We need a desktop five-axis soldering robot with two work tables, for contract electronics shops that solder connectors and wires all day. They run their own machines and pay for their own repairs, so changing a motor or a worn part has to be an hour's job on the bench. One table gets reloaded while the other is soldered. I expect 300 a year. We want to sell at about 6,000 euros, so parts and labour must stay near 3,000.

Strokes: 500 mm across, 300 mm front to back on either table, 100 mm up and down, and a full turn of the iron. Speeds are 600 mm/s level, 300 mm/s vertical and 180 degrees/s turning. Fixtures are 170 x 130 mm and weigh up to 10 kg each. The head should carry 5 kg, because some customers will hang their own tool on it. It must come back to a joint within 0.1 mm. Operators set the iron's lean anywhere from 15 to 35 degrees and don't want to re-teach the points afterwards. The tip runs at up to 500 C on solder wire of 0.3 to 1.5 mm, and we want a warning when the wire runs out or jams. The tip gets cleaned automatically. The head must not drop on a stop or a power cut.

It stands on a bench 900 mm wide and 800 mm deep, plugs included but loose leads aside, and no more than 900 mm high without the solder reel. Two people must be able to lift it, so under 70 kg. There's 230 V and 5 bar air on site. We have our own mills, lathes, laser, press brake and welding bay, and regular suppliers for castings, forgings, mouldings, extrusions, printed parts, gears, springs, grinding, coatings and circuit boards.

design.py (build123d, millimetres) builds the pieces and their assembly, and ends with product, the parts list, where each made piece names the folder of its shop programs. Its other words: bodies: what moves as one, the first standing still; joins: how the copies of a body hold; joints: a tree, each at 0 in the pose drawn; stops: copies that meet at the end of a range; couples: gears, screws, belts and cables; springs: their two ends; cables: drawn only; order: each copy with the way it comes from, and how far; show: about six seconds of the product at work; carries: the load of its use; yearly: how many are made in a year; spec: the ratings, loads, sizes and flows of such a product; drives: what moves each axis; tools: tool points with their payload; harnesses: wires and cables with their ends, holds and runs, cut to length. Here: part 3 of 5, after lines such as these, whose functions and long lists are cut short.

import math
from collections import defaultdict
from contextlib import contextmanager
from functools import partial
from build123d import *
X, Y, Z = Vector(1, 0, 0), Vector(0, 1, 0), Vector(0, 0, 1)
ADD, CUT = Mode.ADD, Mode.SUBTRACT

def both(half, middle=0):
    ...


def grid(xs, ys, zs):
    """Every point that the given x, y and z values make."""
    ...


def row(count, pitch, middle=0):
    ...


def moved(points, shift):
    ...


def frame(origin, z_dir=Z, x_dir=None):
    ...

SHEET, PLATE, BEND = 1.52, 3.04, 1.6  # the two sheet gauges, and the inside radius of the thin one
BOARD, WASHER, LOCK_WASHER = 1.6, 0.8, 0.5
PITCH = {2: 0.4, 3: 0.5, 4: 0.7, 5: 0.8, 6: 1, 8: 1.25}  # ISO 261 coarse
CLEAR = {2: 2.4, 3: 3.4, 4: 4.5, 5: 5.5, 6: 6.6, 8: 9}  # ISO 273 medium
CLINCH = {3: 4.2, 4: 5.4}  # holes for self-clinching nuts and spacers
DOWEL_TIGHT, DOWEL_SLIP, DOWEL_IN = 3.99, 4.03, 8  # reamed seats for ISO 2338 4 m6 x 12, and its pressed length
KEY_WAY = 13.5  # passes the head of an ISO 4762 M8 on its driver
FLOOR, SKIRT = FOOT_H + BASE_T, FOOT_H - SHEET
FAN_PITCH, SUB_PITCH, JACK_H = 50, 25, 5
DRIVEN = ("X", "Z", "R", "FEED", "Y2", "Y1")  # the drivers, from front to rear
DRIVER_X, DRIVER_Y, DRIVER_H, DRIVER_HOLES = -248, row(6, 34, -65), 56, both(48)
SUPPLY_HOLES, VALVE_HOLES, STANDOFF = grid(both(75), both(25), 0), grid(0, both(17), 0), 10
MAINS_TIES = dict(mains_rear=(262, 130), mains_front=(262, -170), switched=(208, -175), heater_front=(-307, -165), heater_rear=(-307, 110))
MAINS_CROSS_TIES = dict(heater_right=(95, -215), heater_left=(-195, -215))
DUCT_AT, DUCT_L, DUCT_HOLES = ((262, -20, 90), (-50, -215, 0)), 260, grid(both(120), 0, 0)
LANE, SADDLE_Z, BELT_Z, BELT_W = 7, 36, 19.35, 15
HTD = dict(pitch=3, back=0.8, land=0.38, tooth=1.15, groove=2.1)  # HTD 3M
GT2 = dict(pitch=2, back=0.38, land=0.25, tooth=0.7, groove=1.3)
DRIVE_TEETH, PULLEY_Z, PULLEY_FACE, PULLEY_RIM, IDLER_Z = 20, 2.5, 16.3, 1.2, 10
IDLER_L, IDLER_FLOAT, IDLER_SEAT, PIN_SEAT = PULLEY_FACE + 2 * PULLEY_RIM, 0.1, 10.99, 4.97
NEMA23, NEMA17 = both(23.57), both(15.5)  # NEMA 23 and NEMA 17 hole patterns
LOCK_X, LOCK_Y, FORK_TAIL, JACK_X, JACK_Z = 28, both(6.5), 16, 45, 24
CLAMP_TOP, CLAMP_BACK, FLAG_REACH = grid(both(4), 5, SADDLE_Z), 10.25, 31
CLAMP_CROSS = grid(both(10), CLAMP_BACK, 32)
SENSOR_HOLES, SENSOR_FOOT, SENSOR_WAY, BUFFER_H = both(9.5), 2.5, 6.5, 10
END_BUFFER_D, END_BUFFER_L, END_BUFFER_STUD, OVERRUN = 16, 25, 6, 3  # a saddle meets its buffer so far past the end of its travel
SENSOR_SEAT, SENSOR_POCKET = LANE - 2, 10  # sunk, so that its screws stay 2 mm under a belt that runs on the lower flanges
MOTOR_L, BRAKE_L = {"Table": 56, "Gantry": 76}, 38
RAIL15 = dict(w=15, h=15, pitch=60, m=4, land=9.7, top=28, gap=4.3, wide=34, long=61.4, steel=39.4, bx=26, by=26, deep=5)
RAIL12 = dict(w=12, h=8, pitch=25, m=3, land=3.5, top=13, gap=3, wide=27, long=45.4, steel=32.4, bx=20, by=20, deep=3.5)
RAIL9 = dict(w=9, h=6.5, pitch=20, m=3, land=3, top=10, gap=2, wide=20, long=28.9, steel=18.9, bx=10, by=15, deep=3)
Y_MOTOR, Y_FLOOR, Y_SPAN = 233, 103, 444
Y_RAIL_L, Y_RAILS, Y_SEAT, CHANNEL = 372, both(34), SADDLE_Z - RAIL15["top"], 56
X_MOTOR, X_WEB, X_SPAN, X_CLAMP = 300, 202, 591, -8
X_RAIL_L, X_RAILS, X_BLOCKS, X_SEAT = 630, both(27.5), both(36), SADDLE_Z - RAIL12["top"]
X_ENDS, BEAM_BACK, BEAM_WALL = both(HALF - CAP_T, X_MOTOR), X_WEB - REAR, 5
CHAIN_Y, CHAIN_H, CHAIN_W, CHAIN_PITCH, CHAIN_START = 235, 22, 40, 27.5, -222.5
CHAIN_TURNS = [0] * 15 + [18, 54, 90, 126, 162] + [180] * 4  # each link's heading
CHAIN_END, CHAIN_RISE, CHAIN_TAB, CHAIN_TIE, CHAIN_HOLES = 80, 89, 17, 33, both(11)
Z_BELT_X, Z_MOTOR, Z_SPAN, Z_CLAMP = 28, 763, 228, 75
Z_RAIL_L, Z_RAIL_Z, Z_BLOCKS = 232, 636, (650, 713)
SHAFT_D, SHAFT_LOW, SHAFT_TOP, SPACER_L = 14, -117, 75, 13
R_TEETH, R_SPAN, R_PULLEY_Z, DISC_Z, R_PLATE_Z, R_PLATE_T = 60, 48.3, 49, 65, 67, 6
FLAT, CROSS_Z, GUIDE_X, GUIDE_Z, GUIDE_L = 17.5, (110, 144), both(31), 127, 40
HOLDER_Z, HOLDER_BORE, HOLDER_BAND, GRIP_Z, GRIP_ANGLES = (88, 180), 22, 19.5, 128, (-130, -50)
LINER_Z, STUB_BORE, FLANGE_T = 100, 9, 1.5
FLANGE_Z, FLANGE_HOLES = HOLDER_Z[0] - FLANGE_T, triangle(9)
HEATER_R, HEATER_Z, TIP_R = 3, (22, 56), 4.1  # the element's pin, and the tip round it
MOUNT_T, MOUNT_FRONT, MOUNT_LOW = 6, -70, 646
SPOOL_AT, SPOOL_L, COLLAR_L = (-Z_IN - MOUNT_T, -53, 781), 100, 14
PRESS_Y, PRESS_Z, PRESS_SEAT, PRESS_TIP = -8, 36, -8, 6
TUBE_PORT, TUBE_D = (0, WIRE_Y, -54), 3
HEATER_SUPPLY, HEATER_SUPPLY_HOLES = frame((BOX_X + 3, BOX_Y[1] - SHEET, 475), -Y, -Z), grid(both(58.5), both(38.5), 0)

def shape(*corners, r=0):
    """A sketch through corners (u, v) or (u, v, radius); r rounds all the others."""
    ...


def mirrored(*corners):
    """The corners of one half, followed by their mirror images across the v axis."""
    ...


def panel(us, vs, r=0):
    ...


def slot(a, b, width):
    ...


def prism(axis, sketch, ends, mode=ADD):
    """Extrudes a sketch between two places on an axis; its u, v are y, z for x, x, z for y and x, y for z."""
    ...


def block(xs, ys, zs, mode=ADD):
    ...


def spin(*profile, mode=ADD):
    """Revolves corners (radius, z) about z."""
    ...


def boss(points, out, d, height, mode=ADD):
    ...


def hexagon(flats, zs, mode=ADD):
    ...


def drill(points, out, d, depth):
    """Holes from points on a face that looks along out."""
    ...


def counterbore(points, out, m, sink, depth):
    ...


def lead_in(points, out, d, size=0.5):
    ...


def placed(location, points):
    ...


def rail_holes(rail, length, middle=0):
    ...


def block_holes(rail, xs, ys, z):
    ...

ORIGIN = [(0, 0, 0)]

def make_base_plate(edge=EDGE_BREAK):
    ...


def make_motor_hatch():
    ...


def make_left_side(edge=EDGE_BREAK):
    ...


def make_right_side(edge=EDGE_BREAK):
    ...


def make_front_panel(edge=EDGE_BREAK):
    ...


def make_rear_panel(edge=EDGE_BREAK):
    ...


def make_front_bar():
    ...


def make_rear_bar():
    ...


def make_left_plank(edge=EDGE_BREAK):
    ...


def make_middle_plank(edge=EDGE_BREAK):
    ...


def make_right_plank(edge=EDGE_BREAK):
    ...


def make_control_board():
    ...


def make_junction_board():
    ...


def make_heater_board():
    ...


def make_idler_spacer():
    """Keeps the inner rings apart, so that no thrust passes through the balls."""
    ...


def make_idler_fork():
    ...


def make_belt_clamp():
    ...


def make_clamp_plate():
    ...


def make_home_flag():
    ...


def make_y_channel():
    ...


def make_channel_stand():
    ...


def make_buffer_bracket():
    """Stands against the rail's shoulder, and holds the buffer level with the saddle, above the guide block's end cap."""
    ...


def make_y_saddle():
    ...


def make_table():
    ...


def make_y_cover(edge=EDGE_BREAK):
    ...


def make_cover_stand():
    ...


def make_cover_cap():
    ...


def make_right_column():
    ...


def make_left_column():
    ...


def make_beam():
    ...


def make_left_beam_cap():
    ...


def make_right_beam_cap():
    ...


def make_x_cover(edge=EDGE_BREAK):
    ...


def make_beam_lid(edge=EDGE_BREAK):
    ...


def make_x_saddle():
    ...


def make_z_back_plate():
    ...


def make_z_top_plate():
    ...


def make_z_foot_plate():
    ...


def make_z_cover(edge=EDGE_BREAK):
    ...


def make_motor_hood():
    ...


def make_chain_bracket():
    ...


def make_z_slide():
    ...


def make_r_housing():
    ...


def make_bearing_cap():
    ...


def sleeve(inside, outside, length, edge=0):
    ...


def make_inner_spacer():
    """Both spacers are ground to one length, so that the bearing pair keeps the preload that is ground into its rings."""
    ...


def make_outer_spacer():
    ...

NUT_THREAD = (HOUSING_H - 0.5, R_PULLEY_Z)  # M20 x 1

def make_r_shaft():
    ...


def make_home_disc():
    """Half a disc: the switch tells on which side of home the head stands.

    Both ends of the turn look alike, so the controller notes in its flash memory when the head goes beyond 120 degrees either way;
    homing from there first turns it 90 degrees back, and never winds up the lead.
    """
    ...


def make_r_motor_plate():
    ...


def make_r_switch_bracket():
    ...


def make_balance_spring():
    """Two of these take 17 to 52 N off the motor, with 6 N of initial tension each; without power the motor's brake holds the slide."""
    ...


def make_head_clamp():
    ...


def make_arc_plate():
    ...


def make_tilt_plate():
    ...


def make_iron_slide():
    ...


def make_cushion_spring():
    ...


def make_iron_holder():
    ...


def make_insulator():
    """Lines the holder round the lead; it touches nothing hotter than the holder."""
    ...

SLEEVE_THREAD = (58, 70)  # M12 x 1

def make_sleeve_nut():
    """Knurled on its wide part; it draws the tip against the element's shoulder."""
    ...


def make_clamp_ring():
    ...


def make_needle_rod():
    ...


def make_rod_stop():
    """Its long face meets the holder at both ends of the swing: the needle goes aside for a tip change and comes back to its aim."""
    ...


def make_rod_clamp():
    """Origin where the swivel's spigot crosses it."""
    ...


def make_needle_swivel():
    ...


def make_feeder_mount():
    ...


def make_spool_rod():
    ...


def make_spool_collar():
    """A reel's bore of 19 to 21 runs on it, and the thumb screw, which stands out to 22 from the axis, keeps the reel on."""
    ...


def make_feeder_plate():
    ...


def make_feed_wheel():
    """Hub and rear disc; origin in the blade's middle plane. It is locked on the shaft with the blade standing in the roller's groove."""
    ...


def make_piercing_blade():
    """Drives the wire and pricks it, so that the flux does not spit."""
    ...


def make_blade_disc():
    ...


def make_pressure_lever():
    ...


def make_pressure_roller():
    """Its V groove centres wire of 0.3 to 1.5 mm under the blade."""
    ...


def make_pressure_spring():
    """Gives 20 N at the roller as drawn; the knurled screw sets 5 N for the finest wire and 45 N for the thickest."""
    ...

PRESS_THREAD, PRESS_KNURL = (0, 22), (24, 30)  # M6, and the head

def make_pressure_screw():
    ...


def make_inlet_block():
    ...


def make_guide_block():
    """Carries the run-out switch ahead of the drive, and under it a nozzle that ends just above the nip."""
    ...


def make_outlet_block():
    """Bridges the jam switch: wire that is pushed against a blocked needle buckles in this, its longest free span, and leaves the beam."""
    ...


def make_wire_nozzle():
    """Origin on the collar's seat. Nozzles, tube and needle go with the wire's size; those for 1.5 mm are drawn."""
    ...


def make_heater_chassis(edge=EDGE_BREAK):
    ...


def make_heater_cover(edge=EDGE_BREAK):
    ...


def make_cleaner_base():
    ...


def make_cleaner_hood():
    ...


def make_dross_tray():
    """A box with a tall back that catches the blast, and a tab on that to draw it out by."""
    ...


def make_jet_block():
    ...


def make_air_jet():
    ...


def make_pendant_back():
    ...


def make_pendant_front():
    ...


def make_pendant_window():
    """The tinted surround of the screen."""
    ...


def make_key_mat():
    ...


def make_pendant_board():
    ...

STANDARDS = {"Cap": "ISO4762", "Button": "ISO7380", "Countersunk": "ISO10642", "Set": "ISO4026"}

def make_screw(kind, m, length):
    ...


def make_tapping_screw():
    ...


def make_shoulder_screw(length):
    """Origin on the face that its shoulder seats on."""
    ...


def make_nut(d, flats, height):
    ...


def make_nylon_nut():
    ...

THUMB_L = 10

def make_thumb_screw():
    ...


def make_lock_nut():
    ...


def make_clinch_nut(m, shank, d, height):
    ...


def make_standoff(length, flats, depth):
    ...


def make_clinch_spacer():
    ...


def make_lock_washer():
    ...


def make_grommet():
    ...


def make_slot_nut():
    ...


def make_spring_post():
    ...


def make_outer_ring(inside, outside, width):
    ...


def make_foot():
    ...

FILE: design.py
def make_end_buffer():
    r = END_BUFFER_D / 2
    with BuildPart() as buffer:
        spin((0, -END_BUFFER_STUD), (1.6, -END_BUFFER_STUD), (2, 0.4 - END_BUFFER_STUD), (2, 0), (r, 0), (r, END_BUFFER_L, 0.5), (0, END_BUFFER_L))
    return buffer.part


BOX_FOOT_SEAT = 2.8


def make_box_foot():
    with BuildPart() as foot:
        spin((1.65, 0), (7.5, 0), (6.25, 10, 1), (3.4, 10), (3.4, BOX_FOOT_SEAT), (1.65, BOX_FOOT_SEAT))
    return foot.part


def make_hole_plug():
    r, catch = KEY_WAY / 2, -BEAM_WALL - 0.1
    with BuildPart() as plug:
        spin((0, 0), (r - 1, 0), (r - 1, -7.5), (r - 0.3, -7.5), (r + 0.4, catch), (r - 0.05, catch), (r - 0.05, 0), (8, 0), (8, 2.5, 2), (0, 2.5))
    return plug.part


def rail_section(rail, play=0):
    w, h = rail["w"] / 2 + play, rail["h"]
    return shape(*mirrored((w, -play), (w, 0.45 * h), (0.8 * w, 0.58 * h), (0.8 * w, 0.68 * h), (w, 0.8 * h), (w, h + play)))


def make_rail(rail, length):
    with BuildPart() as part:
        prism("x", rail_section(rail), both(length / 2))
        holes = grid(rail_holes(rail, length), 0, rail["h"])
        drill(holes, Z, rail["m"] + 0.5, rail["h"])
        drill(holes, Z, 1.5 * rail["m"] + 1.5, rail["h"] - rail["land"])
    return part.part


def make_block(rail):
    with BuildPart() as part:
        block(both(rail["steel"] / 2), both(rail["wide"] / 2), (rail["gap"], rail["top"]))
        block(both(rail["long"] / 2), both(rail["wide"] / 2 - 0.4), (rail["gap"], rail["top"] - 0.6))
        prism("x", rail_section(rail, 0.05), both(rail["long"]), CUT)
        drill(block_holes(rail, [0], [0], rail["top"]), Z, rail["m"], rail["deep"])
    return part.part


def octagon(half, corner):
    return shape(*mirrored((half - corner, -half), (half, corner - half), (half, half - corner), (half - corner, half)))


def make_motor_23(length):
    with BuildPart() as motor:
        prism("z", octagon(28.2, 2), (-5, 0))
        prism("z", shape(*mirrored((18.7, -28.2), (18.7, -18.7, 4.8), (28.2, -18.7), (28.2, 18.7), (18.7, 18.7, 4.8), (18.7, 28.2))), (-length, -5))
        boss(ORIGIN, Z, 38.1, 1.6)
        drill([(0, 0, 1.6)], Z, 8.1, 31.6)
        drill(grid(NEMA23, NEMA23, 0), Z, 5.1, 5)
    return motor.part


def make_brake_motor():
    """Springs shut the brake on the motor's rear shaft whenever its coil has no current."""
    length = MOTOR_L["Gantry"]
    with BuildPart() as motor:
        add(make_motor_23(length))
        spin((0, -length), (27, -length), (27, -length - BRAKE_L, 2), (0, -length - BRAKE_L))
    return motor.part


def make_motor_17():
    with BuildPart() as motor:
        prism("z", octagon(21.15, 4.5), (-40, 0))
        boss(ORIGIN, Z, 22, 2)
        drill([(0, 0, 2)], Z, 5.1, 32)
        drill(grid(NEMA17, NEMA17, 0), Z, 3, 4.5)
    return motor.part


def make_motor_shaft(d, length):
    with BuildPart() as shaft:
        spin((0, -29.95), (d / 2, -29.95), (d / 2, length - 0.4), (d / 2 - 0.4, length), (0, length))
        block(both(d), (d / 2 - 0.5, d), (length - 15, length), CUT)
    return shaft.part


HUB_SCREW_Z = {3: 4.5, 4: 5.4}


def toothed(form, teeth, phase):
    r = teeth * form["pitch"] / math.tau - form["land"]
    with BuildSketch(mode=Mode.PRIVATE) as rim:
        Circle(r)
        with PolarLocations(r - form["tooth"] - 0.1 + form["groove"] / 2, teeth, phase):
            Circle(form["groove"] / 2, mode=CUT)
    return rim.sketch


def make_idler():
    with BuildPart() as idler:
        prism("z", toothed(HTD, DRIVE_TEETH, 9), (0, IDLER_L))
        boss(grid(0, 0, (0, IDLER_L - PULLEY_RIM)), Z, 22, PULLEY_RIM)
        drill(ORIGIN, -Z, 9.5, IDLER_L)
        for z, out in ((0, -Z), (IDLER_L, Z)):  # seats for two 685 bearings
            drill([(0, 0, z)], out, IDLER_SEAT, 5)
            lead_in([(0, 0, z)], out, IDLER_SEAT, 0.3)
    return idler.part


def make_pulley(form, teeth, bore, hub, hub_l, face, flange, phase, m):
    """Hub on z = 0, with set screws along x and y."""
    r = teeth * form["pitch"] / math.tau - form["land"]
    low, high = hub_l + flange, hub_l + flange + face
    with BuildPart() as pulley:
        prism("z", toothed(form, teeth, phase), (low, high))
        boss([(0, 0, hub_l), (0, 0, high)], Z, round(2 * r + 4.3), flange)
        boss(ORIGIN, Z, hub, hub_l)
        drill(ORIGIN, -Z, bore, high + flange)
        for way in (X, Y):
            drill([way * hub / 2 + Z * HUB_SCREW_Z[m]], way, m, hub / 2)
    return pulley.part


def belt_lean(form, teeth, span):
    return math.asin((teeth - DRIVE_TEETH) * form["pitch"] / math.tau / span)


def make_belt(form, teeth, span, width):
    """Round a pulley of so many teeth at the origin and one of twenty at x = span."""
    pitch, lean = form["pitch"], belt_lean(form, teeth, span)
    r1, r2, run = teeth * pitch / math.tau, DRIVE_TEETH * pitch / math.tau, span * math.cos(lean)
    wrap1, wrap2 = r1 * (math.pi + 2 * lean), r2 * (math.pi - 2 * lean)

    def point(s, h):
        """s along the pitch line from the top of the first pulley, h outside it."""
        if s < run:
            x, r, angle, ahead = 0, r1, lean, s
        elif s < 2 * run + wrap2:
            x, r, angle, ahead = span, r2, lean + min(s - run, wrap2) / r2, max(s - run - wrap2, 0)
        else:
            x, r, angle, ahead = 0, r1, math.pi - lean + (s - 2 * run - wrap2) / r1, 0
        return x + (r + h) * math.sin(angle) + ahead * math.cos(angle), (r + h) * math.cos(angle) - ahead * math.sin(angle)

    root, crest, back = -form["land"], -form["land"] - form["tooth"], form["back"]
    tooth = ((0.2, root), (0.35, crest), (0.65, crest), (0.8, root))
    marks = [0, run, run + wrap2 / 2, run + wrap2, 2 * run + wrap2, 2 * run + wrap2 + wrap1 / 2]
    a, b, c, d, e, f = (point(s, back) for s in marks)
    with BuildPart() as belt:
        with BuildLine() as outside:
            Line(a, b)
            ThreePointArc(b, c, d)
            Line(d, e)
            ThreePointArc(e, f, a)
        inside = Wire.make_polygon([point((k + u) * pitch, h) for k in range(round((2 * run + wrap1 + wrap2) / pitch)) for u, h in tooth])
        extrude(Pos(0, 0, -width / 2) * Face(outside.wire(), [inside]), amount=width, dir=Z, clean=False)
    return belt.part


def make_cable_chain():
    """Origin on the first pin; each link has two side plates and two cross bars, each end a bracket."""
    half, wide, pin = CHAIN_H / 2, CHAIN_W / 2, Vector()
    with BuildPart() as link:
        for hand in both(1):
            prism("y", slot((0, 0), (CHAIN_PITCH, 0), CHAIN_H - 0.4), (hand * (wide - 5), hand * (wide - 1.5)))
            prism("y", shape((-9, -half, 8), (16, -half), (16, half), (-9, half, 8)), (hand * (wide - 4), hand * wide))
            block((7, 20), both(wide - 2), (hand * (half - 2.5), hand * half))
            drill([(0, hand * wide, 0)], Y * hand, 6, 1)
    with BuildPart() as chain:
        places = []
        for turn in CHAIN_TURNS:
            places.append(Pos(pin) * Rot(0, -turn, 0))
            pin += (X * CHAIN_PITCH).rotate(Axis.Y, -turn)
        with Locations(*places):
            add(link.part)
        for x, z in ((0, 0), (CHAIN_END - CHAIN_START, CHAIN_RISE)):
            block((x - CHAIN_TAB - 6, x + 2), both(wide - 2.5), (z - half, z - half + 3))
            drill(grid(x - CHAIN_TAB, CHAIN_HOLES, z - half), -Z, CLEAR[4], 3)
    return chain.part


def make_optical_switch():
    with BuildPart() as switch:
        prism("z", slot((0, SENSOR_HOLES[0]), (0, SENSOR_HOLES[1]), 7), (0, SENSOR_FOOT))
        prism("x", shape(*mirrored((6.5, 0), (6.5, 22), (2.5, 22), (2.5, 13))), both(3.2))
        drill(grid(0, SENSOR_HOLES, 0), -Z, 3.2, SENSOR_FOOT)
    return switch.part


def make_switch_grommet():
    tight = SENSOR_WAY / 2 + 0.15
    with BuildPart() as grommet:
        spin((2.3, -1), (4.2, -1), (4.2, 0), (tight, 0), (tight, 4.2), (2.8, 4.8), (2.3, 4.8))
    return grommet.part


def supply_terminals(length, count):
    return grid(length / 2 - 9, row(count, 9.5), 19)


def make_supply(length, width, count, holes, m, fan):
    step = length / 2 - 17
    with BuildPart() as supply:
        prism("y", shape((-length / 2, 0), (length / 2, 0), (length / 2, 7), (step, 7), (step, 30), (-length / 2, 30)), both(width / 2))
        block((step, length / 2 - 2), both(count * 4.75), (7, 19))
        boss(supply_terminals(length, count), Z, 6.5, 2)
        drill(holes, -Z, m, 4)
        drill(grid(row(6, 9, step - 35), row(8, 10), 30), Z, 5, 1)
        if fan:
            drill([(-50, 0, 30)], Z, 58, 2)
    return supply.part


DRIVER_PORTS = {"control": (20, 6), "motor": (-22, 4)}  # middle and pins of each header


def make_driver():
    with BuildPart() as driver:
        block(both(52), both(12.5), (0, 3))
        block(both(44), both(12.5), (3, DRIVER_H - 2))
        for x, pins in DRIVER_PORTS.values():
            block(both(2 * pins + 1, x), both(4.5), (DRIVER_H - 2, DRIVER_H))
        for z in row(6, 7, 28):  # cooling ribs
            block(both(44), (8.5, 12.5), both(2, z), CUT)
        drill(grid(DRIVER_HOLES, 0, 3), Z, CLEAR[3], 3)
    return driver.part


VALVE_PORT = (40, 0, 15)


def make_valve():
    with BuildPart() as valve:
        block(both(8), both(22), (0, 3))
        block(both(20), both(11), (0, 26))
        prism("z", panel(both(14), both(11), 3), (26, 56))
        boss([VALVE_PORT], -X, 13, 2 * VALVE_PORT[0])
        drill([VALVE_PORT], X, 4, 2 * VALVE_PORT[0])
        drill(VALVE_HOLES, -Z, CLEAR[3], 3)
    return valve.part


def make_air_inlet():
    with BuildPart() as inlet:
        spin((2, -24), (6, -24), (6, -20), (8, -20), (8, 0), (7, 0), (7, 12), (4, 12), (4, -4), (2, -4))
        with BuildSketch():
            RegularPolygon(9.5, 6, major_radius=False)
            Circle(4, mode=CUT)
        extrude(amount=6)
    return inlet.part


AIR_FITTING_H, TUBE_FITTING_H = 19, 14


def make_push_in_fitting(tube, flats, height):
    r, body = flats / 2 - 0.1, height - 2.5
    with BuildPart() as fitting:
        hexagon(flats, (0, 4))
        spin((0, -4), (2.5, -4), (2.5, 0), (r, 0), (r, body), (r - 0.9, body), (r - 0.9, height), (0, height))
        drill([(0, 0, height)], Z, 2.5, height + 4)
        drill([(0, 0, height)], Z, tube, height - 2)
    return fitting.part


def make_duct():
    with BuildPart() as duct:
        prism("x", shape(*mirrored((12.5, 0), (12.5, 25), (11, 25), (11, 1.5))), both(DUCT_L / 2))
        with Locations(*grid(row(20, 12.5), 0, 17)):
            Box(5, 30, 20, mode=CUT)
        drill(DUCT_HOLES, -Z, CLEAR[4], 1.5)
    return duct.part


MOUNT_H, SADDLE_FLOOR = 4, 1.2


def make_tie_mount():
    with BuildPart() as mount:
        prism("z", panel(both(6.25), both(6.25), 1), (0, 1.2))
        block(both(4), both(3), (1.2, MOUNT_H))
        block(both(2), both(3), (1.2, 2.8), CUT)
    return mount.part


def make_tie_saddle():
    with BuildPart() as saddle:
        prism("z", panel(both(6.25), both(6.25), 1), (0, MOUNT_H))
        block(both(2.5), both(7), (2, 3.2), CUT)
        counterbore([(0, 0, MOUNT_H)], Z, 3, MOUNT_H - SADDLE_FLOOR, MOUNT_H)
    return saddle.part


def make_fan():
    with BuildPart() as fan:
        prism("z", panel(both(30), both(30), 4), (0, 25))
        drill(ORIGIN, -Z, 57, 25)
        boss(ORIGIN, Z, 31, 3)
        boss(ORIGIN, Z, 8, 15)
        with Locations((0, 0, 1.5)), PolarLocations(22, 3):
            Box(16, 3, 3)
        drill(grid(both(FAN_PITCH / 2), both(FAN_PITCH / 2), 0), -Z, 4.3, 25)
    return fan.part


def make_fan_rotor():
    with BuildPart() as rotor:
        boss([(0, 0, 4)], Z, 31, 20)
        with Locations((0, 0, 14)), PolarLocations(20, 7):
            Box(13.5, 1, 20, rotation=(40, 0, 0))
        drill([(0, 0, 4)], -Z, 8.1, 11.05)
    return rotor.part


BUTTON_TABS = grid(both(4.75), 0, -37)


def tabs(points, width, length):
    with Locations(*moved(points, Z * length / 2)):
        Box(0.8, width, length)


def make_button_body():
    with BuildPart() as body:
        spin((0, -30), (8.5, -30), (8.5, -16), (9.5, -16), (9.5, 0), (11, 0), (11, 0.8), (9.5, 2), (7.35, 2), (7.35, -3), (0, -3))
        tabs(BUTTON_TABS, 2.8, 7)
    return body.part


def make_button():
    with BuildPart() as button:
        spin((0, -3), (2, -3), (2, -0.5), (7.3, -0.5), (7.3, 2.3, 0.6), (0, 2.3))
    return button.part


STOP_TERMINALS = [(x, y, -47) for y in both(5) for x in both(13)]  # the two ends of each contact


def make_stop_body():
    with BuildPart() as body:
        spin((0, -20), (11, -20), (11, 0), (14.75, 0), (14.75, 11, 2), (8.05, 11), (8.05, 0), (0, 0))
    return body.part


def make_stop_head():
    with BuildPart() as head:
        spin((0, 5), (8, 5), (8, 20), (15, 20, 1), (15, 39, 9), (0, 39))
    return head.part


def make_stop_contacts():
    with BuildPart() as contacts:
        block(both(19), both(10), (-47, -20))
    return contacts.part


ROCKER_TABS, SMALL_ROCKER_TABS = grid((0, 10), both(5.5), -26), grid((0, 7), 0, -26)


def snap_body(length, width, cut_l, cut_w, rim, depth):
    """A rim on the panel's face and a body behind it, with a sprung catch at each end."""
    prism("z", panel(both(length / 2), both(width / 2), 1), (0, rim))
    prism("z", panel(both(cut_l / 2 - 0.1), both(cut_w / 2 - 0.1), 0.6), (-depth, 0))
    for hand in both(1):
        edge = cut_l / 2 - 0.1
        prism("y", shape((hand * edge, -SHEET - 0.05), (hand * (edge + 0.6), -SHEET - 0.05), (hand * edge, -9)), both(3))


def make_rocker_housing(length, width, cut_l, cut_w, terminals, tab):
    with BuildPart() as housing:
        snap_body(length, width, cut_l, cut_w, 2.2, 17)
        block(both(length / 2 - 4), both(width / 2 - 3), (-4, 2.2), CUT)
        tabs(terminals, tab, 9)
    return housing.part


def make_rocker(length, width):
    half = length / 2 - 4.05
    with BuildPart() as rocker:
        prism("y", shape((-half, -4), (half, -4), (half, 3), (0, 3.6), (-half, 6)), both(width / 2 - 3.05))
    return rocker.part


INLET_TABS = [(5, -7, -32), (5, 7, -32), (10, 0, -32)]  # L, N, PE


def make_mains_inlet():
    with BuildPart() as inlet:
        snap_body(36, 31, 32, 27.5, 3, 24)
        prism("z", shape((-3, -12.2), (8, -12.2), (13, -7), (13, 7), (8, 12.2), (-3, 12.2)), (-14, 3), CUT)
        with Locations((3, -7, -8), (3, 7, -8), (7, 0, -8)):
            Box(4, 2, 12)
        block((-15, -6), both(11), (2.4, 3), CUT)
        tabs(INLET_TABS, 6.3, 8)
    return inlet.part


def d_shape(play=0):
    return shape(*mirrored((7.2 + play, -4 - play), (8.6 + play, 4 + play)), r=2 + play)


def make_sub_socket():
    """D-sub, shell size E; origin on the flange's face."""
    with BuildPart() as socket:
        prism("z", panel(both(15.4), both(6.25), 1), (-1, 0))
        prism("z", d_shape(), (-5, 6))
        boss(grid(both(SUB_PITCH / 2), 0, 0), -Z, 5.5, 4.5)
        drill(grid(both(SUB_PITCH / 2), 0, 0), Z, 3, 4.5)
        drill([*grid(row(5, 2.77), 1.42, 6), *grid(row(4, 2.77), -1.42, 6)], Z, 1.1, 5)
    return socket.part


PLUG_L = 44


def make_sub_plug():
    """Moulded D-sub plug with two thumb screws; origin on the face that meets the jack screws."""
    with BuildPart() as plug:
        prism("y", shape(*mirrored((16.8, 0), (16.8, 13), (9.5, 17), (8, 32))), both(7.5))
        fillet(plug.edges(), 1.5)
        spin((0, 30), (5.5, 30), (3.8, PLUG_L), (0, PLUG_L))
        posts = grid(both(SUB_PITCH / 2), 0, 0)
        boss(moved(posts, Z * 12), Z, 4, 10)
        boss(moved(posts, Z * 21), Z, 6.4, 12)
        boss(posts, -Z, 3, 3)
        prism("z", d_shape(0.5), (-4.5, 0))
        prism("z", d_shape(0.05), (-4.5, 1.5), CUT)
    return plug.part


def make_ferrite():
    with BuildPart() as ferrite:
        spin((2.5, -19), (4, -19), (4.5, -15), (9, -15, 2), (9, 15, 2), (4.5, 15), (4, 19), (2.5, 19))
    return ferrite.part


def make_iron_socket():
    """GX20; origin on the back of the panel, as for its plug."""
    with BuildPart() as socket:
        spin((0, -13.5), (6.5, -13.5), (6.5, -8.5), (10, -8.5), (10, -2.5), (12, -2.5), (12, 0), (10, 0), (10, 13), (8.5, 13), (8.5, 1), (0, 1))
    return socket.part


def make_iron_plug():
    with BuildPart() as plug:
        spin((0, 1), (8.35, 1), (8.35, 13), (10, 13), (10, 4.5), (11.75, 4.5), (11.75, 16), (10.5, 16), (10.5, 34), (7, 39), (7, 46), (0, 46))
    return plug.part


def make_heating_element():
    """A ground pin with the thermocouple in its nose, on a stem with a 0.3 mm wall that keeps the heat from the flange."""
    (nose, shoulder), seat = HEATER_Z, HOLDER_Z[0]
    with BuildPart() as element:
        core = [(0, nose), (HEATER_R, nose, 0.5), (HEATER_R, shoulder), (TIP_R, shoulder), (TIP_R, 60), (6, 60), (6, 72), (5.5, 72), (5.5, FLANGE_Z)]
        hollow = [(1.5, 95), (1.5, FLANGE_Z), (5.2, FLANGE_Z), (5.2, 73), (4.8, 72), (4.8, 61), (0, 61)]
        spin(*core, (12.5, FLANGE_Z), (12.5, seat), (STUB_BORE / 2 - 0.02, seat), (STUB_BORE / 2 - 0.02, 95, 0.5), *hollow)
        drill(moved(FLANGE_HOLES, Z * FLANGE_Z), -Z, CLEAR[3], FLANGE_T)
    return element.part


def make_tip():
    (floor, top), bore = HEATER_Z, HEATER_R + 0.02
    with BuildPart() as tip:
        spin((0, 0), (0.6, 0), (3, 12), (3, 20), (TIP_R, 20), (TIP_R, top), (bore, top), (bore, floor), (0, floor))
    return tip.part


def make_lead_bush():
    with BuildPart() as bush:
        spin((2.3, -8), (4.7, -8), (4.7, 0), (6.5, 0), (6.5, 2), (4, 8), (2.3, 8))
    return bush.part


NEEDLE_END = 20


def make_feed_needle():
    with BuildPart() as needle:
        spin((0.8, -36), (1.05, -36), (1.05, -22), (2, -19), (2, 10), (3, 10), (3, NEEDLE_END), (TUBE_D / 2, NEEDLE_END), (TUBE_D / 2, 12), (0.8, 11))
    return needle.part


def make_display():
    with BuildPart() as display:
        block(both(14), both(8), (0, 8))
    return display.part


def make_heater_key():
    with BuildPart() as key:
        block(both(3), both(3), (0, 3.5))
        boss(ORIGIN, Z, 3.5, 9.5)
    return key.part


def make_screen():
    with BuildPart() as screen:
        block(both(35), both(24), (0, 7))
        block(both(30.5), both(20.5), (7, 9.8))
    return screen.part


# ---------------------------------------------------------------- list of pieces

PIECES, SHAPES = {}, {}


def made(material, finish, *makers):
    for make in makers:
        folder = make.__name__.removeprefix("make_")
        name = folder.replace("_", " ").capitalize()
        PIECES[name], SHAPES[name] = {"folder": folder, "material": material, "finish": finish}, make


def bought(name, make, sold_as, finish=None, material=None, grams=None, **more):
    facts = {"bought": sold_as, "finish": finish, "material": material, "grams": grams, **more}
    PIECES[name], SHAPES[name] = {word: fact for word, fact in facts.items() if fact}, make


def bought_unit(sold_as, *parts):
    for name, make, finish, material, grams, *threads in parts:
        bought(name, make, sold_as, finish, material, grams, threads=threads)


def threads(male, d, zs, points=ORIGIN, pitch=None):
    return [{"male": male, "d": d, "pitch": pitch or PITCH[d], "from": [x, y, zs[0]], "to": [x, y, zs[1]]} for x, y, _ in points]


PROFILE, ALLOY, SILVER = "aluminium 6063-T6", "aluminium 6061-T6", "anodised aluminium"
made(PROFILE, SILVER, make_left_side, make_right_side, make_left_plank, make_middle_plank, make_right_plank, make_y_channel, make_y_cover)
made(PROFILE, SILVER, make_left_column, make_right_column, make_beam, make_x_cover)
made(PROFILE, "#e6e2d0 paint", make_cleaner_hood)
made(ALLOY, "aluminium", make_base_plate, make_channel_stand, make_buffer_bracket, make_idler_fork, make_belt_clamp)
made(
    ALLOY, SILVER, make_front_bar, make_rear_bar, make_y_saddle, make_table, make_cover_stand, make_left_beam_cap, make_right_beam_cap, make_x_saddle
)
made(ALLOY, SILVER, make_z_back_plate, make_z_top_plate, make_z_foot_plate, make_z_slide, make_r_housing, make_r_motor_plate)
made(ALLOY, SILVER, make_feeder_mount, make_feeder_plate, make_pressure_lever, make_inlet_block, make_guide_block, make_outlet_block, make_spool_collar)
made(ALLOY, "black anodised", make_cover_cap, make_home_disc)

made(ALLOY, "#a8901c anodised", make_head_clamp, make_arc_plate, make_tilt_plate, make_iron_slide, make_iron_holder, make_clamp_ring, make_rod_stop)
made("aluminium 5052-H32", "#85858a paint", make_z_cover, make_motor_hood, make_chain_bracket)
made("aluminium 5052-H32", SILVER, make_beam_lid)
made("steel DC01", "#e4e4e8 paint", make_front_panel, make_rear_panel, make_heater_chassis, make_heater_cover)
made("steel DC01", "#e6e2d0 paint", make_cleaner_base)
made("steel DC01", "zinc steel", make_clamp_plate, make_home_flag, make_bearing_cap, make_r_switch_bracket, make_motor_hatch)
made("steel C45", "blackened steel", make_r_shaft, make_inner_spacer, make_outer_spacer)
made("stainless steel 303", "stainless steel", make_sleeve_nut, make_needle_rod, make_rod_clamp, make_needle_swivel)
made("stainless steel 303", "stainless steel", make_spool_rod, make_feed_wheel, make_blade_disc, make_pressure_screw)
made("stainless steel 304", "stainless steel", make_dross_tray, make_air_jet)
made("stainless spring steel 301", "stainless steel", make_piercing_blade)
made("spring steel", "steel", make_balance_spring, make_cushion_spring, make_pressure_spring)
made("brass C360", "brass", make_wire_nozzle, make_pressure_roller, make_idler_spacer)
made("brass C360", "nickel", make_jet_block)
made("phenolic laminate", "#4a2c18 plastic", make_insulator)
made("PA12", "#b3ad94 paint", make_pendant_back, make_pendant_front)
made("acrylic", "#4a1a1c plastic", make_pendant_window)
made("silicone", "#b9cfe8 rubber", make_key_mat)
made("FR4", "green", make_control_board, make_junction_board, make_heater_board, make_pendant_board)
PIECES["R shaft"]["threads"] = threads(True, 20, NUT_THREAD, pitch=1)
PIECES["Sleeve nut"]["threads"] = threads(False, 12, SLEEVE_THREAD, pitch=1)
PIECES["Spool rod"]["threads"] = threads(True, 6, (0, -MOUNT_T))
PIECES["Pressure screw"]["threads"] = threads(True, 6, PRESS_THREAD)
PIECES["Feeder mount"]["threads"] = [{"male": False, "d": 6, "pitch": 1, "from": SPOOL_AT, "to": moved([SPOOL_AT], X * MOUNT_T)[0]}]
PIECES["Inlet block"]["threads"] = [{"male": False, "d": 6, "pitch": 1, "from": [21, PRESS_Y, PRESS_Z], "to": [11, PRESS_Y, PRESS_Z]}]

STEEL, BLACK, RUBBER, NICKEL = ("steel", "steel"), ("black plastic", "PA6"), ("black rubber", "rubber"), ("nickel", "brass")

# Drives and guides
for name, torque, grams in (("Table", 1.2, 691), ("Gantry", 1.9, 1090)):
    bought_unit(
        f"stepper motor 57HS{MOTOR_L[name]}, NEMA 23, 2.8 A, {torque} N m, D shaft 8",
        (f"{name} motor", partial(make_motor_23, MOTOR_L[name]), "black paint", "steel", grams),
        (f"{name} motor shaft", partial(make_motor_shaft, 8, 21), *STEEL, 19),
    )
bought_unit(  # the brake holds 209 N at the belt; slide, head and a 5 kg load weigh 75 N
    "stepper motor 57HS76 with power-off brake 24 V 4 W 2 N m, NEMA 23, 2.8 A, 1.9 N m, D shaft 8",
    ("Brake motor", make_brake_motor, "black paint", "steel", 1500),
    ("Brake motor shaft", partial(make_motor_shaft, 8, 21), *STEEL, 19),
)
bought_unit(
    "stepper motor 42HS40, NEMA 17, 1.7 A, 0.42 N m, D shaft 5",
    ("Head motor", make_motor_17, "black paint", "steel", 272, *threads(False, 3, (0, -4.5), grid(NEMA17, NEMA17, 0))),
    ("Head motor shaft", partial(make_motor_shaft, 5, 24), *STEEL, 8),
)
GUIDES = {  # sizes, length, kind, load, grams a mm of rail, grams a block
    "Y": (RAIL15, Y_RAIL_L, "15, standard", 11.4, 1.45, 180),
    "X": (RAIL12, X_RAIL_L, "miniature 12, long", 3.72, 0.65, 54),
    "Z": (RAIL15, Z_RAIL_L, "15, standard", 11.4, 1.45, 180),
    "Iron": (RAIL9, GUIDE_L, "miniature 9, standard", 1.86, 0.38, 16),
}
for name, (rail, length, kind, load, per_mm, grams) in GUIDES.items():
    taps = threads(False, rail["m"], (rail["top"], rail["top"] - rail["deep"]), block_holes(rail, [0], [0], 0))
    bought_unit(
        f"profile rail and carriage {kind}, {length} long, {load} kN",
        (f"{name} rail", partial(make_rail, rail, length), *STEEL, round(per_mm * length)),
        (f"{name} block", partial(make_block, rail), *STEEL, grams, *taps),
    )
for name, span in (("Y", Y_SPAN), ("X", X_SPAN), ("Z", Z_SPAN)):
    length = 2 * span + DRIVE_TEETH * HTD["pitch"]
    bought(
        f"{name} belt",
        partial(make_belt, HTD, DRIVE_TEETH, span, BELT_W),
        f"timing belt HTD 3M-{BELT_W}, steel cord, open, {length} long",
        *RUBBER,
        round(0.04 * length),
        flexible=True,
    )
bought("R belt", partial(make_belt, GT2, R_TEETH, R_SPAN, 6), "timing belt GT2-6, 180 long", *RUBBER, 2, flexible=True)
for name, sold_as, sizes, grams in (
    ("Drive pulley", "HTD 3M, 15 wide", (HTD, DRIVE_TEETH, 8, 16, 7.5, PULLEY_FACE, PULLEY_RIM, 9, 4), 13),
    ("R pinion", "GT2, 6 wide", (GT2, DRIVE_TEETH, 5, 16, 7, 7, 1, 17, 3), 6),
    ("R pulley", "GT2, 6 wide", (GT2, R_TEETH, SHAFT_D, 25, 7, 7, 1, 5.7, 3), 28),
):
    _, teeth, bore, hub, *_, m = sizes
    ends = [[tuple(way * d / 2 + Z * HUB_SCREW_Z[m]) for d in (hub, bore)] for way in (X, Y)]
    taps = [{"male": False, "d": m, "pitch": PITCH[m], "from": a, "to": b} for a, b in ends]
    bought(name, partial(make_pulley, *sizes), f"timing pulley {sold_as}, {teeth} teeth, bore {bore}", "aluminium", "aluminium", grams, threads=taps)
bought("Idler", make_idler, f"toothed idler pulley HTD 3M, 15 wide, {DRIVE_TEETH} teeth, with two seats 11 x 5", "aluminium", "aluminium", 9)
bought("Idler bearing inner ring", partial(sleeve, 5, 6.9, 5), "BEARING 685")
bought("Idler bearing outer ring", partial(make_outer_ring, 7, 11, 5), "BEARING 685")
bought_unit(
    "angular contact ball bearing 7004 AC, 20 x 42 x 12, sealed, of a pair matched back to back with 80 N preload",
    ("R bearing inner ring", partial(sleeve, 20, 27, 12), *STEEL, 22),
    ("R bearing outer ring", partial(make_outer_ring, 27.1, 42, 12), *STEEL, 45),
)
bought("Cable chain", make_cable_chain, "energy chain 17 x 30, R 45, 24 links, with end brackets", *BLACK, 230)
bought("Buffer", partial(sleeve, 5.3, 15, BUFFER_H, 0.5), "stop bush 15 x 10, rubber bonded on a steel core 9, for M5", "black rubber", "steel", 5)
bought(
    "End buffer",
    make_end_buffer,
    f"polyurethane buffer {END_BUFFER_D} x {END_BUFFER_L}, 90 Shore A, with steel stud M4 x {END_BUFFER_STUD}",
    "black rubber",
    "polyurethane",
    8,
    threads=threads(True, 4, (0, -END_BUFFER_STUD)),
)
bought("Heater foot", make_box_foot, "rubber buffer 15 x 10 with washer, for M3", *RUBBER, 2)
bought("Foot", make_foot, "rubber foot with stud 40 x 20, M8 x 23, 75 kg", *RUBBER, 45, threads=threads(True, 8, (0, 23)))

# Fasteners other than the screws that screws() makes
bought("Idler pin", partial(sleeve, 0, 4.99, 26, 0.4), "hardened and ground pin 5 g6 x 26", *STEEL, 4)  # slides through the inner rings
bought("Dowel", partial(sleeve, 0, 4, 12, 0.4), "ISO2338 4x12")
bought("Shim", partial(sleeve, 5.1, 7, 0.5), "shim ring 5 x 7 x 0.5", *STEEL, 0.1)
bought("Washer M4", partial(sleeve, 4.3, 9, WASHER), "ISO7089 M4")
bought("Washer M3", partial(sleeve, 3.2, 7, 0.5), "ISO7089 M3")
bought("Nut M4", make_nylon_nut, "ISO10511 M4")
bought(
    "Thumb screw",
    make_thumb_screw,
    "knurled thumb screw M3 x 10, with collar, head 12 x 7.5",
    "stainless steel",
    "stainless steel",
    3.7,
    threads=threads(True, 3, (0, -THUMB_L)),
)
bought("Thin nut M6", partial(make_nut, 6, 10, 3), "ISO4035 M6")
bought("Earth screw", partial(make_screw, "Button", 4, 6), "ISO7380 M4x6", "zinc steel")
bought("Tapping screw", make_tapping_screw, "TAPPING 2.9x9.5")
bought("Clinch nut M3", partial(make_clinch_nut, 3, CLINCH[3], 6.3, 1.5), "CLINCH M3")
bought("Clinch nut M4", partial(make_clinch_nut, 4, CLINCH[4], 7.9, 2), "CLINCH M4")
bought("Clinch spacer", make_clinch_spacer, "blind self-clinching spacer M3 x 8", "#e4e4e8 paint", "steel", 0.7, threads=threads(False, 3, (0, 4)))
bought("Lock washer", make_lock_washer, "toothed lock washer DIN 6797 A 4.3", "zinc steel", "spring steel", 0.1)
bought("Grommet", make_grommet, "oval grommet 50 x 22, for a 5 mm wall", *RUBBER, 3)
bought(
    "Board spacer",
    partial(make_standoff, STANDOFF, 5.5, 7),
    "hexagon spacer M3 x 10, male and female",
    *NICKEL,
    2,
    threads=threads(True, 3, (0, -6)) + threads(False, 3, (STANDOFF, STANDOFF - 7)),
)
bought(
    "Jack post",
    partial(make_standoff, JACK_H, 4.8, 4),
    "D-sub jack post M3",
    *NICKEL,
    1,
    threads=threads(True, 3, (0, -6)) + threads(False, 3, (JACK_H, JACK_H - 4)),
)
bought("Slot nut", make_slot_nut, "T-slot nut M4, slot 5", "zinc steel", "steel", 3, threads=threads(False, 4, (0.8, -3.7)))
bought("Lock nut", make_lock_nut, "self-locking bearing nut FU04, M20 x 1, 32 x 6", *STEEL, 19, threads=threads(False, 20, (0, 6), pitch=1))
bought("Spring post", make_spring_post, "post for tension springs M4, 20 long", *STEEL, 3, threads=threads(True, 4, (0, -6)))
for name, length in (("Shoulder screw", 16), ("Roller screw", 6)):
    bought(
        name,
        partial(make_shoulder_screw, length),
        f"precision shoulder screw 4 x {length}, M3",
        "blackened steel",
        "steel",
        2,
        threads=threads(True, 3, (0, -7)),
    )
bought("Hole plug", make_hole_plug, f"snap-in hole plug {KEY_WAY}, for a 5 mm wall", "light grey plastic", "LDPE", 1)

# Electrics and air
bought(
    "Power supply",
    partial(make_supply, 215, 115, 9, SUPPLY_HOLES, 4, True),
    "enclosed power supply 24 V 350 W, 14.6 A, 215 x 115 x 30",
    "aluminium",
    "aluminium",
    760,
    threads=threads(False, 4, (0, 4), SUPPLY_HOLES),
)
bought(
    "Heater supply",
    partial(make_supply, 159, 97, 7, HEATER_SUPPLY_HOLES, 3, False),
    "enclosed power supply 24 V 150 W, 6.5 A, 159 x 97 x 30",
    "aluminium",
    "aluminium",
    480,
    threads=threads(False, 3, (0, 4), HEATER_SUPPLY_HOLES),
)
bought("Stepper driver", make_driver, "microstepping driver, 2-phase, 20 to 40 V, 0.5 to 4 A", "black paint", "aluminium", 200)
bought("Air valve", make_valve, "solenoid valve 2/2, normally closed, 24 V 3 W, 8 bar, push-in 6", "aluminium", "aluminium", 120)
for name, tube, flats, height, grams in (("Air fitting", 6, 12, AIR_FITTING_H, 8), ("Tube fitting", TUBE_D, 8, TUBE_FITTING_H, 3)):
    bought(
        name,
        partial(make_push_in_fitting, tube, flats, height),
        f"push-in fitting M5 with its seal, tube {tube}",
        *NICKEL,
        grams,
        threads=threads(True, 5, (0, -4)),
    )
bought("Wiring duct", make_duct, f"slotted wiring duct 25 x 25, {DUCT_L} long", "grey plastic", "PVC", 45)
bought("Tie mount", make_tie_mount, "cable tie mount 12.5 x 12.5, adhesive", "white plastic", "PA6", 0.4)
bought("Tie saddle", make_tie_saddle, "cable tie mount 12.5 x 12.5, with a hole for M3", "black plastic", "PA6", 0.5)
bought("Optical switch", make_optical_switch, "slotted optical switch 5 mm, 0.2 mm slit 18.5 above its foot, 24 V 15 mA, NPN, with lead", *BLACK, 6)
bought("Switch grommet", make_switch_grommet, "push-in sleeve grommet 6.5, bore 4.6", *RUBBER, 0.2)
bought("Mains inlet", make_mains_inlet, "mains inlet IEC C14, snap-in, with 5 A fuse, 230 V", *BLACK, 18)
bought(
    "D-sub socket",
    make_sub_socket,
    "D-sub socket 9-way, with clinch nuts",
    *NICKEL,
    7,
    threads=threads(False, 3, (0, -4.5), grid(both(SUB_PITCH / 2), 0, 0)),
)
bought(
    "D-sub plug",
    make_sub_plug,
    "moulded D-sub plug 9-way, with thumb screws",
    "#23238c plastic",
    "PVC",
    22,
    threads=threads(True, 3, (0, -3), grid(both(SUB_PITCH / 2), 0, 0)),
)
bought("Ferrite", make_ferrite, "ferrite bead 18 x 30, moulded on the cable", "black plastic", "ferrite", 24)
bought("Iron plug", make_iron_plug, "GX20 cable plug 5-way, 7 A", *NICKEL, 30, threads=threads(False, 20, (4.5, 13), pitch=1))
bought(
    "Heating element",
    make_heating_element,
    "soldering iron element 24 V 150 W with type K thermocouple",
    "stainless steel",
    "stainless steel",
    32,
    threads=threads(True, 12, (60, 72), pitch=1),
)
bought("Tip", make_tip, "soldering tip, cone 1.2, for a 6 mm element: copper under 0.3 mm of iron, tinned point, chromed shank", "nickel", "copper", 12)
bought("Lead bush", make_lead_bush, "strain relief bush 9, for cable 5", "black rubber", "silicone", 1)
bought("Feed needle", make_feed_needle, "solder feed needle, bore 1.6, with collet for a 3 mm tube", "stainless steel", "stainless steel", 5)
bought("Display", make_display, "three-digit LED display module 5 V, two-wire", *BLACK, 4)
bought("Heater key", make_heater_key, "tactile switch 6 x 6 x 9.5", "light grey plastic", "PA6", 0.4)
bought("Screen", make_screen, "graphic LCD module 128 x 64, 5 V, SPI", "#2a2a33 plastic", "glass", 30)
bought_unit("fan 60 x 25, 24 V 2 W", ("Fan", make_fan, *BLACK, 40), ("Fan rotor", make_fan_rotor, *BLACK, 20))
bought_unit(
    "lit rocker switch KCD4, 2-pole, 230 V 16 A",
    ("Mains switch", partial(make_rocker_housing, 31, 25, 28.5, 22, ROCKER_TABS, 6.3), *BLACK, 11),
    ("Mains rocker", partial(make_rocker, 31, 25), "#b01818 plastic", "PC", 2),
)
bought_unit(
    "rocker switch 21 x 15, cut-out 19.2 x 13, 6 A, 230 V",
    ("Heater switch", partial(make_rocker_housing, 21, 15, 19.2, 13, SMALL_ROCKER_TABS, 4.8), *BLACK, 4),
    ("Heater rocker", partial(make_rocker, 21, 15), *BLACK, 1),
)


def panel_nut(name, d, pitch, flats, height):
    return name, partial(make_nut, d, flats, height), *NICKEL, 3, *threads(False, d, (0, height), pitch=pitch)


bought_unit(
    "stainless push button switch 19 mm, momentary, 1 NO, 24 V 5 A",
    ("Button body", make_button_body, "chrome", "brass", 14, *threads(True, 19, (0, -16), pitch=1)),
    ("Button", make_button, "stainless steel", "stainless steel", 2),
    panel_nut("Button nut", 19, 1, 22, 3),
)
bought_unit(
    "emergency stop switch 22 mm, mushroom head 30, twist release, 2 NC, 6 A",
    ("Stop body", make_stop_body, "chrome", "zinc", 30, *threads(True, 22, (0, -20), pitch=1.5)),
    ("Stop head", make_stop_head, "#d81e1e plastic", "PC", 9),
    ("Stop contacts", make_stop_contacts, *BLACK, 18),
    panel_nut("Stop nut", 22, 1.5, 27, 6),
)
bought_unit(
    "push-in bulkhead union M16, tube 8 to 6",
    ("Air inlet", make_air_inlet, *NICKEL, 24, *threads(True, 16, (0, -20), pitch=1)),
    panel_nut("Air inlet nut", 16, 1, 19, 4),
)
bought_unit(
    "GX20 panel socket 5-way, 7 A",
    ("Iron socket", make_iron_socket, *NICKEL, 17, *threads(True, 20, (0, 13), pitch=1)),
    panel_nut("Iron socket nut", 20, 1, 23, 2),
)


# ---------------------------------------------------------------- the fitter's bench

PLACES, BODIES = defaultdict(list), defaultdict(list)
ORDER, JOINS, JOINTS, STOPS, COUPLES, DRIVES, SPRINGS, TOOLS = [], [], [], [], [], [], [], []
HERE = Location()
BENCH = {"at": HERE, "body": "frame", "steps": ORDER}  # the frame, body and list of steps being worked on
TAGS = {}  # the copies that the wiring plugs into


@contextmanager
def working(at=HERE, **changes):
    before = dict(BENCH)
    BENCH.update(at=BENCH["at"] * at, **changes)
    yield
    BENCH.update(before)


def point(p, at=None):
    return [round(v, 3) for v in ((at or BENCH["at"]) * Pos(p)).position]


def heading(way, at=None):
    return [round(b - a, 5) for a, b in zip(*placed(at or BENCH["at"], [(0, 0, 0), way]))]


def step(copies, way, travel, **how):
    BENCH["steps"].append({"put": copies, **({"from": heading(way), "travel": travel} if way else {}), **how})


@contextmanager
def aside(name, way, travel=60):
    """What is fitted inside is built apart, and then goes in as one."""
    steps = []
    with working(steps=steps):
        yield
    BENCH["steps"].append({"group": name, "steps": steps})
    step(["@" + name], way, travel)


def new_copy(name, place, body=None):
    PLACES[name].append(BENCH["at"] * place)
    copy = f"{name}-{len(PLACES[name])}"
    BODIES[body or BENCH["body"]].append(copy)
    return copy


def place_of(copy):
    name, number = copy.rsplit("-", 1)
    return PLACES[name][int(number) - 1]


def fit_all(name, places, way=None, travel=40, body=None, join=None, **how):
    copies = [new_copy(name, place, body) for place in places]
    step(copies, way, travel, **how)
    JOINS.extend([copy, *join] for copy in copies if join)
    return copies


def fit(name, way=None, at=HERE, **how):
    return fit_all(name, [at], way, **how)[0]


def fit_unit(fixed, moving, way=None, at=HERE, body=None, travel=40):
    """The two parts of a bought unit; the second belongs to the body named."""
    copies = [new_copy(fixed, at), new_copy(moving, at, body)]
    step(copies, way, travel)
    return copies


def stand(name, points, out, **how):
    """Copies that stand on a face which looks along out, and come from there."""
    return fit_all(name, [frame(p, out) for p in points], out, **how)


def screws(kind, m, length, points, out, above=0, travel=None):
    """Screws whose heads bear so far above the points. Set screws, and all screws that travel, get medium thread locker."""
    name = f"{kind} screw M{m}x{length}"
    bought(
        name,
        partial(make_screw, kind, m, length),
        f"{STANDARDS[kind]} M{m}x{length}",
        "stainless steel" if kind == "Countersunk" else "blackened steel",
    )
    return stand(name, moved(points, out * above), out, travel=travel or length + 12)


def set_screw(tip, out, m=3):
    screws("Set", m, 4, [tip], out, 4)


def fit_pulley(name, way, shaft, m=3):
    """One set screw bears on the shaft's flat, which faces +y, and one on its round."""
    pulley = fit(name, way)
    set_screw((0, shaft / 2 - 0.5, HUB_SCREW_Z[m]), Y, m)
    set_screw((shaft / 2, 0, HUB_SCREW_Z[m]), X, m)
    return pulley


def joint(name, kind, moves, at, axis, **more):
    JOINTS.append({"name": name, "type": kind, "on": BENCH["body"], "moves": moves, "at": point(at), "axis": heading(axis), **more})


def fit_spring(name, foot, axis, length, bodies, way, **how):
    copy = fit(name, way, frame(foot, axis), **how)
    SPRINGS.append({"copy": copy, "from": [bodies[0], point(foot)], "to": [bodies[1], point(Vector(foot) + axis * length)]})


def fit_switch(tag, at, length=8, plate=None, wall=SENSOR_SEAT):
    with working(at):
        if plate:
            fit("Switch grommet", -Z, Pos(0, 0, -wall), travel=90, join=(plate, "press"))
        TAGS[tag] = fit("Optical switch", Z)
        screws("Button", 3, length, grid(0, SENSOR_HOLES, SENSOR_FOOT), Z)


def fit_guides(name, rails, blocks, body, every=1):
    """Rails along x at the given places; the blocks, at distances from each rail's middle, are run on from -x."""
    rail, length = GUIDES[name][:2]
    fit_all(f"{name} rail", [Pos(p) for p in rails], Z)
    holes = [(u, y, z) for x, y, z in rails for u in rail_holes(rail, length, x)[::every]]
    screws("Cap", rail["m"], 16 if rail["m"] == 4 else 10, holes, Z, rail["land"])
    for along in sorted(blocks, reverse=True):
        fit_all(f"{name} block", [Pos(p) for p in moved(rails, X * along)], -X, along + length / 2 + rail["long"], body)


def fit_buffers(points, out):
    stand("Buffer", points, out)
    screws("Cap", 5, 16, points, out, BUFFER_H)


def fit_idler(axis):
    idler = f"{axis} idler"
    with aside(f"{axis} tensioner", Z):
        fork = fit("Idler fork")
        with aside(idler, -X), working(Pos(0, 0, IDLER_Z)):
            wheel = fit("Idler", body=idler)
            rings = [fit_unit("Idler bearing inner ring", "Idler bearing outer ring", -Z, body=idler)]
            fit("Idler spacer", Z, Pos(0, 0, 5))
            rings.append(fit_unit("Idler bearing inner ring", "Idler bearing outer ring", Z, Pos(0, 0, IDLER_L - 5), idler))
        fit_all("Shim", [Pos(0, 0, IDLER_Z - 0.5), Pos(0, 0, IDLER_Z + IDLER_L)], -X)
        fit("Idler pin", Z, Pos(0, 0, LANE), join=(fork, "press"))
    screws("Cap", 4, 16, grid(LOCK_X, LOCK_Y, FORK_TAIL), Z)
    JOINS.extend([outer, wheel, "press"] for _, outer in rings)
    joint(idler, "hinge", idler, (0, 0, BELT_Z), Z)
    return wheel


def fit_belt_drive(axis, plate, moves, motor, span, sensor, clamp_at, rated, peak, speed, **more):
    """Motor, idler, belt, clamp and home switch of a linear axis, in the drive's frame."""
    rotor = f"{axis} rotor"
    fit_switch(f"{axis} home", Pos(sensor, 0, SENSOR_SEAT), plate=plate)
    with aside(f"{axis} motor", -Z, 100):
        parts = fit_unit(motor, f"{motor} shaft", body=rotor)
        with working(Pos(0, 0, PULLEY_Z), body=rotor):
            pulley = fit_pulley("Drive pulley", Z, 8, 4)
    screws("Cap", 5, 12, grid(NEMA23, NEMA23, 0), -Z, 5)
    joint(rotor, "hinge", rotor, (0, 0, BELT_Z), Z)
    with working(Pos(span, 0, 0)):
        idler = fit_idler(axis)
    belt = fit(f"{axis[0]} belt", at=Pos(0, 0, BELT_Z), in_place="threaded")
    with aside(f"{axis} clamp", Z), working(Pos(clamp_at, 0, 0), body=moves):
        clamp = fit("Belt clamp")
        fit("Clamp plate", Y)
        fit("Home flag", -Y, Rot(0, 0, 0 if sensor > clamp_at else 180))
        screws("Cap", 3, 14, CLAMP_CROSS, -Y, CLAMP_BACK + SHEET / 2)
    COUPLES.append({"follows": rotor, "drive": axis, "between": [clamp, pulley], "belt": belt})
    COUPLES.append({"follows": f"{axis} idler", "drive": rotor, "between": [idler, pulley], "belt": belt})
    DRIVES.append({"joint": axis, "by": parts, "rated": rated, "peak": peak, "speed": speed, **more})
    TAGS[f"{axis} motor"] = parts[0]


def fit_jack_screw(span):
    screws("Cap", 4, 30, [(span + JACK_X, 0, JACK_Z)], X)


def fit_board(name, at, holes):
    with working(at):
        stand("Board spacer", moved(holes, -Z * STANDOFF), Z)
        fit(name, Z)
        screws("Button", 3, 6, holes, Z, BOARD)


def fit_sub_socket(at):
    with working(at):
        socket = fit("D-sub socket", -Z, Pos(0, 0, -SHEET))
        stand("Jack post", grid(both(SUB_PITCH / 2), 0, 0), Z)
    return socket


def fit_ties(host, out, along, way=None, **spots):
    mounts = fit_all("Tie mount", [frame(p, out, along) for p in spots.values()], way or out, 45, join=(host, "glue"))
    TAGS.update(zip(spots, mounts))


def fit_saddles(out, along, length=6, **spots):
    """Screwed tie mounts, for cables that move or carry mains."""
    TAGS.update(zip(spots, fit_all("Tie saddle", [frame(p, out, along) for p in spots.values()], out, 20)))
    screws("Button", 3, length, spots.values(), out, SADDLE_FLOOR)


def fit_dowels(host, points, out):
    stand("Dowel", moved(points, -out * DOWEL_IN), out, join=(host, "press"))


def fit_earths(out, sheet=None, **spots):
    """Earth screws on toothed washers; in sheet they go into clinch nuts, whose seats are masked from the paint."""
    seats = list(spots.values())
    if sheet:
        stand("Clinch nut M4", seats, out, join=(sheet, "press"))
        seats = moved(seats, out * 2)
    stand("Lock washer", seats, out)
    TAGS.update(zip(spots, stand("Earth screw", moved(seats, out * LOCK_WASHER), out)))


BEHIND = frame((0, 0, -SHEET), -Z)  # where a nut bears behind a panel


# ---------------------------------------------------------------- order of assembly


def fit_floor_ties():
    lengthwise = dict(y1_motor=(-215, 150), serial_lead=(27, 150), fan_front=(55, 150))
    across = dict(link=(-215, 48), y2_left=(-175, 191), y2_middle=(0, 191), fan_rear=(120, 270))
    across.update({f"{axis}_lead": (-125, y) for axis, y in zip(DRIVEN, DRIVER_Y)})
    for along, stuck, screwed in ((Y, lengthwise, MAINS_TIES), (X, across, MAINS_CROSS_TIES)):
        fit_ties("Base plate-1", Z, along, **{tag: (x, y, FLOOR) for tag, (x, y) in stuck.items()})
        fit_saddles(Z, along, **{tag: (x, y, FLOOR) for tag, (x, y) in screwed.items()})
